Builders of machine frames, guards and benches need a black, slotted framing bar on a 45 mm grid. They bolt brackets and panels to any of its four long sides, move them later, and join bars end to side without welding. Mounting holes drilled for each bracket are what they want to be rid of.

The first product is a 300 mm length. The same section will later be sold longer, so its stiffness is set over 1 m. Frames stand indoors, vibrate, and are wiped with neutral cleaners. The black surface must resist scuffing and must not glare. Cover strips and end caps will be designed later to suit the bar.

Users already own M8 hammer nuts. These drop into a slot anywhere, turn 90° and pull outward.

| Item | Target or limit |
|---|---|
| Yearly volume | 50,000 lengths |
| Section | 45 × 45 mm, ±0.3 mm, one slot centred in each side |
| Length | 300 mm ±0.5 mm, ends square within 0.5° |
| Mass | at most 2.1 kg/m |
| Stiffness | at most 3 mm sag with 1,000 N in the middle of a 1 m span |
| Nut neck | 10 mm wide |
| Nut clamping face | 6 mm below the mounting plane, bearing on 10 mm of slot length |
| Nut room | 20 mm wide to 10 mm deep, then narrowing at 45° to 14 mm wide at 13 mm deep; more depth allowed; nut edges broken 0.5 mm |
| Working pull on one nut | 3,500 N anywhere along a slot |
| Tightening | 15 N m, with the slot still usable afterwards |
| Lightly tightened joint | at 5 kN clamp force, keeps at least 80 % after bedding in by 0.01 mm |
| End joint | M12 screw or levelling foot on the bar's centreline, threaded by the user |

## Design

**1. What the loads ask of the section**

A central 1,000 N on a 1 m span gives a moment of 1,000 × 1,000 / 4 = 250 N m. In aluminium (70 GPa), 3 mm of sag needs I = 1,000 × 1,000³ / (48 × 70,000 × 3) = 99,000 mm⁴.

The nut is the harder load. Its 3,500 N splits into 1,750 N on each side of the slot mouth, on only 10 mm of length. Tightening an M8 screw to 15 N m gives about 15 / (0.2 × 0.008) = 9.4 kN of clamp force.

The mass limit of 2.1 kg/m allows 778 mm² of aluminium, out of a 2,025 mm² square.

**2. One hollow aluminium section**

- *Folded steel* gets 2.1 / 7.85 = 267 mm² of metal. The outline of four slots is about 350 mm long, which leaves sheet about 0.75 mm thick. That cannot hold an M12 thread, so each end would need a welded-in nut.
- *Milling from square bar* can cut the slots, about 44 % of the square, but cannot reach closed hollows along the bar.
- *Extrusion* gives every feature at once, because everything needed runs the full length. At 50,000 lengths, about 28 tonnes a year, a hollow die is justified.

I choose 6063-T6. It extrudes well into hollow sections, anodises evenly and yields at 170 MPa or more.

**3. Metal in the corners, a small core in the middle**

Four closed corner tubes carry the bending, far from the axis. A 15.5 mm square core holds the end screw. Four diagonal webs, 3 mm thick, join them. Each web is the only link between its corner and the core, so it is thicker than the tube walls.

Solid corners would add 332 mm² and bring the bar to 2.77 kg/m. Filling only the arms that reach into the lips would give 2.11 kg/m, still just over the limit. So the hollows are L-shaped and run into both lips.

Outer walls are 1.6 mm. Walls round the undercut are 1.8 mm, because they take the nut's pull.

By symmetry, I is half the polar moment. Taking slots, cavities and bore from the rounded square gives (676 − 226 − 176 − 2) × 10³ / 2 = 136,000 mm⁴.

**4. A slot that fits the nuts, with a deeper floor**

- The mouth is 10.2 mm, so a 10 mm neck still passes if the extrusion runs 0.1 mm narrow.
- The lips' undersides lie 6 mm below the mounting plane.
- The undercut is 20.1 mm wide, close to the nut's 20 mm, so the nut stops crosswise.
- The flanks run at 45° along the webs.

The nuts need 13 mm of depth. A floor there would add about 91 mm² over four slots and bring the bar to 2.12 kg/m, over the limit. I put the floor at 14.75 mm. Another 1 mm would leave only about 0.3 mm of metal behind an M12 thread at the floor groove; here about 1.3 mm remains.

That V-groove, about 0.4 mm deep, centres a drill when the user makes a cross hole for a key.

**5. Lips that act as springs**

If the lips were level with the rest of the face, nut and bracket would squeeze the same short piece of metal. It hardly gives, so slight bedding-in would cost much of the clamp force.

Instead the outer faces of the lips fall 0.2 mm toward the mouth, which thins their outer walls to about 1.45 mm. A bracket bears on flat lands 3 mm wide beside the R3 corners, and the nut bends the lips outward. I estimate 0.11 mm of movement at 5 kN, so 0.01 mm of settling costs about 0.01 / 0.11 = 9 %. At an estimated 7 to 8 kN the lips meet the bracket, which then stops them.

A step along each mouth, 12 mm across and 1.5 mm below the lands, lets a cover strip sit below the mounting plane.

**6. A ribbed bore for the end screw**

A plain round bore would have to be threaded all round. Eight ribs, 10 mm across their tips, carry the M12 thread on less than half the circumference. The flutes between them, 12 mm across, take chips or displaced metal and lower the torque.

In each corner cavity two facing arcs of 7.2 mm diameter leave a round seat for an end cap's peg.

**7. What the die asks**

- One constant section, the same in all four quarters, so that it leaves the die straight.
- R0.4 on the lengthwise edges inside the R3 corners.
- A sturdy steel tongue for each slot: slot area over mouth width squared is 223 / 10.2² = 2.1, below the 3 I allow.
- Five mandrels for the five closed hollows. Their most slender parts are the 2.6 mm lip arms, where I expect wear first.

**8. Anodise long, cut last**

Anodising 300 mm pieces leaves electrical contact marks on every one of them. Anodising 6 m bars means about 2,630 a year, with marks only on ends that are cropped. The price is bare sawn ends, which an end cap or the next bar covers.

**Making**

1. Extrude through the hollow die, cool in air, stretch straight, and age to T6.
2. Shot-blast to remove glare, anodise black to about 12 µm, and seal.
3. Crop the rack-marked ends and saw 19 lengths from each bar in padded clamps.
4. Rack the lengths and dip only their ends in fine plastic tumbling media. Loose bars would scuff each other.
5. Gauge slots, bore, length and squareness.

**Bought parts**

None are in the product. Nuts, screws, brackets, strips and caps are sold separately.

**Assembly**

The bar is one piece. The user builds a frame in this order:

1. Thread the bores and drill the key holes.
2. Load any sliding nuts before other bars close the slot ends.
3. Start the end screws and fit the brackets loosely.
4. Add panels before closing each opening.
5. Square the frame by its diagonals and tighten.
6. Fit feet, earth leads, strips and caps.

**Check against the brief**

| Target | Verdict |
|---|---|
| 50,000 a year | Met by the process: about 2,630 bars of 6 m |
| 45 × 45 mm, centred slots | Met at nominal size; ±0.3 mm to be gauged |
| 300 mm, square ends | Nominal length met; tolerance and squareness to be tested on first cuts |
| 2.1 kg/m | Met: 1.88 kg/m, 564 g a length |
| 3 mm sag | Met: 1,000 × 1,000³ / (48 × 70,000 × 136,000) = 2.2 mm; stress with the load square to a side 250,000 / (136,000 / 22.5) = 41 MPa |
| Nut fit | Met at nominal size; only 0.05 mm clear at each end of the nut, less than the usual extrusion tolerance. Widen the undercut or agree a closer tolerance with the extruder, then gauge |
| 3,500 N pull | To be tested. Mean shear in the lip walls is 1,750 / ((1.8 + 1.45) × 10) = 54 MPa against about 98 MPa at yield, but bending adds to it and must be worked out before release, also for a nut at a bar's end |
| 15 N m | Not shown. At 7 kN, before the bracket stops the lips, mean shear over the nut's 10 mm is 3,500 / 32.5 = 108 MPa, above the 98 MPa at yield. I expect local yielding at the undercut's root radius. Thicken the lip walls, or show that enough of the lip beside the nut shares the load, then test |
| 80 % of clamp force kept | To be tested; about 91 % estimated |
| M12 end joint | Bore fits; thread strength to be tested. Joining end to side needs a screw necked to 10 mm under its head, because a plain M12 shank does not pass the 10.2 mm slot mouth |
| Black, scuff-resistant, no glare | To be tested; sawn ends are bare and the hollows may stay grey |
| Vibration | Not shown: fatigue of the lips and loosening of the screws to be worked out, then tested on a frame |
| Neutral cleaners | Met: aluminium's oxide is stable from about pH 4 to 8.5 |

**Weak spots, accepted or still open**

- A nut at the very end of a bar has lip metal on one side only. The brief asks for the full 3,500 N there too, so this one stays open. The pull and torque tests belong there.
- Brackets narrower than 33 mm miss the lands and lose some of the spring effect. Whether they keep 80 % of the clamp force is open: work it out, or ask the buyer for a least bracket width.
- Above 7 to 8 kN the joint stiffens, so the first part of a fully tightened screw's tension is lost more easily.
- Accessories that rest on a floor 13 mm deep find it 1.75 mm lower.
- The slots leave the section weak in twist. Frames need bracing or panels.
- The oxide insulates, so earth leads need a bared spot or a toothed nut.

design.py (build123d, millimetres) builds the pieces and their assembly, and ends with product, the parts list, where each made piece names the folder of its shop programs. Its other words: bodies: what moves as one, the first standing still; order: each copy with the way it comes from, and how far; part_of: the larger machine; carries: the load of its use; yearly: how many are made in a year; spec: the ratings, loads, sizes and flows of such a product.

FILE: design.py
"""Aluminium framing profile 45 x 45, slot 10, anodised black."""
from math import sqrt

from build123d import *


MATERIAL = "aluminium 6063-T6"
KG_PER_M = 1.88  # of this section at nominal sizes
NUT_PULL = 3500  # N, the rating of an M8 hammer nut on the lips

# Bar
SIDE = 45
LENGTH = 300
CORNER_R = 3
WALL = 1.6  # outer walls of the corner tubes
LIP_WALL = 1.8  # their walls round the undercut, which carry the nut's pull
WEB = 3  # from the core to each corner tube
EDGE_R = 0.4  # the die's radius on all other lengthwise edges

# T-slots: slot B10 of the 45 grid, for slot nuts and T-bolts to M8
SLOTS = 4
MOUTH = 10.2
LIP = 6  # from the plane of the lands to the lips' undersides
PRELOAD = 0.2  # the lips fall toward the mouth, so that they spring and keep a screw tight
LAND = 3  # flat beside each corner radius, on which a clamped part bears
UNDERCUT = 20.1
SLOT_DEPTH = 14.75  # the light section's floor lies deeper than B10's 13
REBATE_W = 12
REBATE_DEPTH = 1.5
NOTCH_W = 1.6  # V-groove in the floor, which centres a drill
NOTCH_DEPTH = 0.5

# Centre bore: its ribs take an M12 core screw
BORE_D = 10
FLUTE_D = 12
RIBS = 8
RIB_W = 1.8

# Corner cavities: a round seat for a screw or peg, and an arm into each lip
ARM_TIP = 7.4  # from the middle of the slot
SEAT_D = 7.2
SEAT_AT = 16.4  # from the middle of both slots

# Distances from the bar's axis
FACE = SIDE / 2
UNDER_LIP = FACE - LIP
FLOOR = FACE - SLOT_DEPTH


def slot_section():
    """The T-slot that opens toward +x."""
    flank = WEB / sqrt(2)  # the 45 degree flank's shift off the diagonal
    with BuildSketch() as slot:
        Polygon(
            (FLOOR - NOTCH_DEPTH, 0),
            (FACE, 0),
            (FACE, FACE - CORNER_R - LAND),
            (FACE - PRELOAD, REBATE_W / 2),
            (FACE - REBATE_DEPTH, REBATE_W / 2),
            (FACE - REBATE_DEPTH, MOUTH / 2),
            (UNDER_LIP, MOUTH / 2),
            (UNDER_LIP, UNDERCUT / 2),
            (UNDERCUT / 2 + flank, UNDERCUT / 2),
            (FLOOR, FLOOR - flank),
            (FLOOR, NOTCH_W / 2),
            align=None,
        )
        mirror(about=Plane.XZ)
    return slot.sketch


def cavity_section():
    """The hollow of the corner tube between +x and +y."""
    inner, outer = UNDERCUT / 2 + LIP_WALL, FACE - WALL
    arm_w = LIP - WALL - LIP_WALL
    with BuildSketch() as cavity:
        with Locations((SEAT_AT, SEAT_AT)):
            Circle(SEAT_D / 2)
            Rectangle(SEAT_AT - inner, outer - SEAT_AT, align=(Align.MAX, Align.MIN))
        with Locations((ARM_TIP, outer - arm_w / 2)):
            SlotOverall(SEAT_AT - ARM_TIP, arm_w, align=(Align.MIN, Align.CENTER))
        mirror(about=Plane.XZ.rotated((0, 0, 45)))
    return cavity.sketch


def bore_section():
    """The fluted centre bore."""
    with BuildSketch() as bore:
        Circle(FLUTE_D / 2)
        with PolarLocations(FLUTE_D / 2, RIBS):
            Rectangle(FLUTE_D / 2, RIB_W, mode=Mode.SUBTRACT)
        Circle(BORE_D / 2)
    return bore.sketch


def sharp_corners(sketch):
    """The vertices at which two edges meet at more than a few degrees."""
    ends = [(edge @ t, edge % t) for edge in sketch.edges() for t in (0, 1)]
    corners = []
    for vertex in sketch.vertices():
        place = vertex.center()
        a, b = (tangent for point, tangent in ends if point == place)
        if a.cross(b).length > 0.1:
            corners.append(vertex)
    return corners


def make_profile():
    slot, cavity, bore = slot_section(), cavity_section(), bore_section()
    with BuildPart() as profile:
        with BuildSketch(Plane.YZ) as section:
            RectangleRounded(SIDE, SIDE, CORNER_R)
            with PolarLocations(0, SLOTS):
                add(slot, mode=Mode.SUBTRACT)
                add(cavity, mode=Mode.SUBTRACT)
            add(bore, mode=Mode.SUBTRACT)
            fillet(sharp_corners(section), EDGE_R)
        extrude(amount=LENGTH / 2, both=True)
    return profile.part


if __name__ == "__main__":
    assembly = Compound(children=[
        Location((0, 0, FACE)) * make_profile(),  # Profile-1
    ])

product = {
    "name": "Aluminium framing profile 45 x 45, slot 10, black",
    "yearly": 50000,
    "pieces": {
        # Sawn from anodised mill lengths; the bare ends and grey hollows have no finish of their own
        "Profile": {"folder": "profile", "material": MATERIAL, "finish": "black anodised"},
    },
    "bodies": {"frame": ["Profile-1"]},
    "order": [{"put": ["Profile-1"]}],
    "part_of": "machine frame",
    "carries": [{"on": ["Profile-1"], "newtons": 1000}],
    "spec": {
        "size": [LENGTH, SIDE, SIDE],
        "grams": round(KG_PER_M * LENGTH),
        "mates": [
            ["Profile-1", "slot B10", [0, y, z], [1, 0, 0]]
            for y, z in ((0, SIDE), (-FACE, FACE), (0, 0), (FACE, FACE))
        ],
        "loads": [  # half of the pull under each lip
            {"on": "Profile-1", "newtons": NUT_PULL / 2, "way": [0, 0, 1],
             "at": [0, side * (MOUTH + UNDERCUT) / 4, SIDE - LIP]}
            for side in (-1, 1)
        ],
    },
}
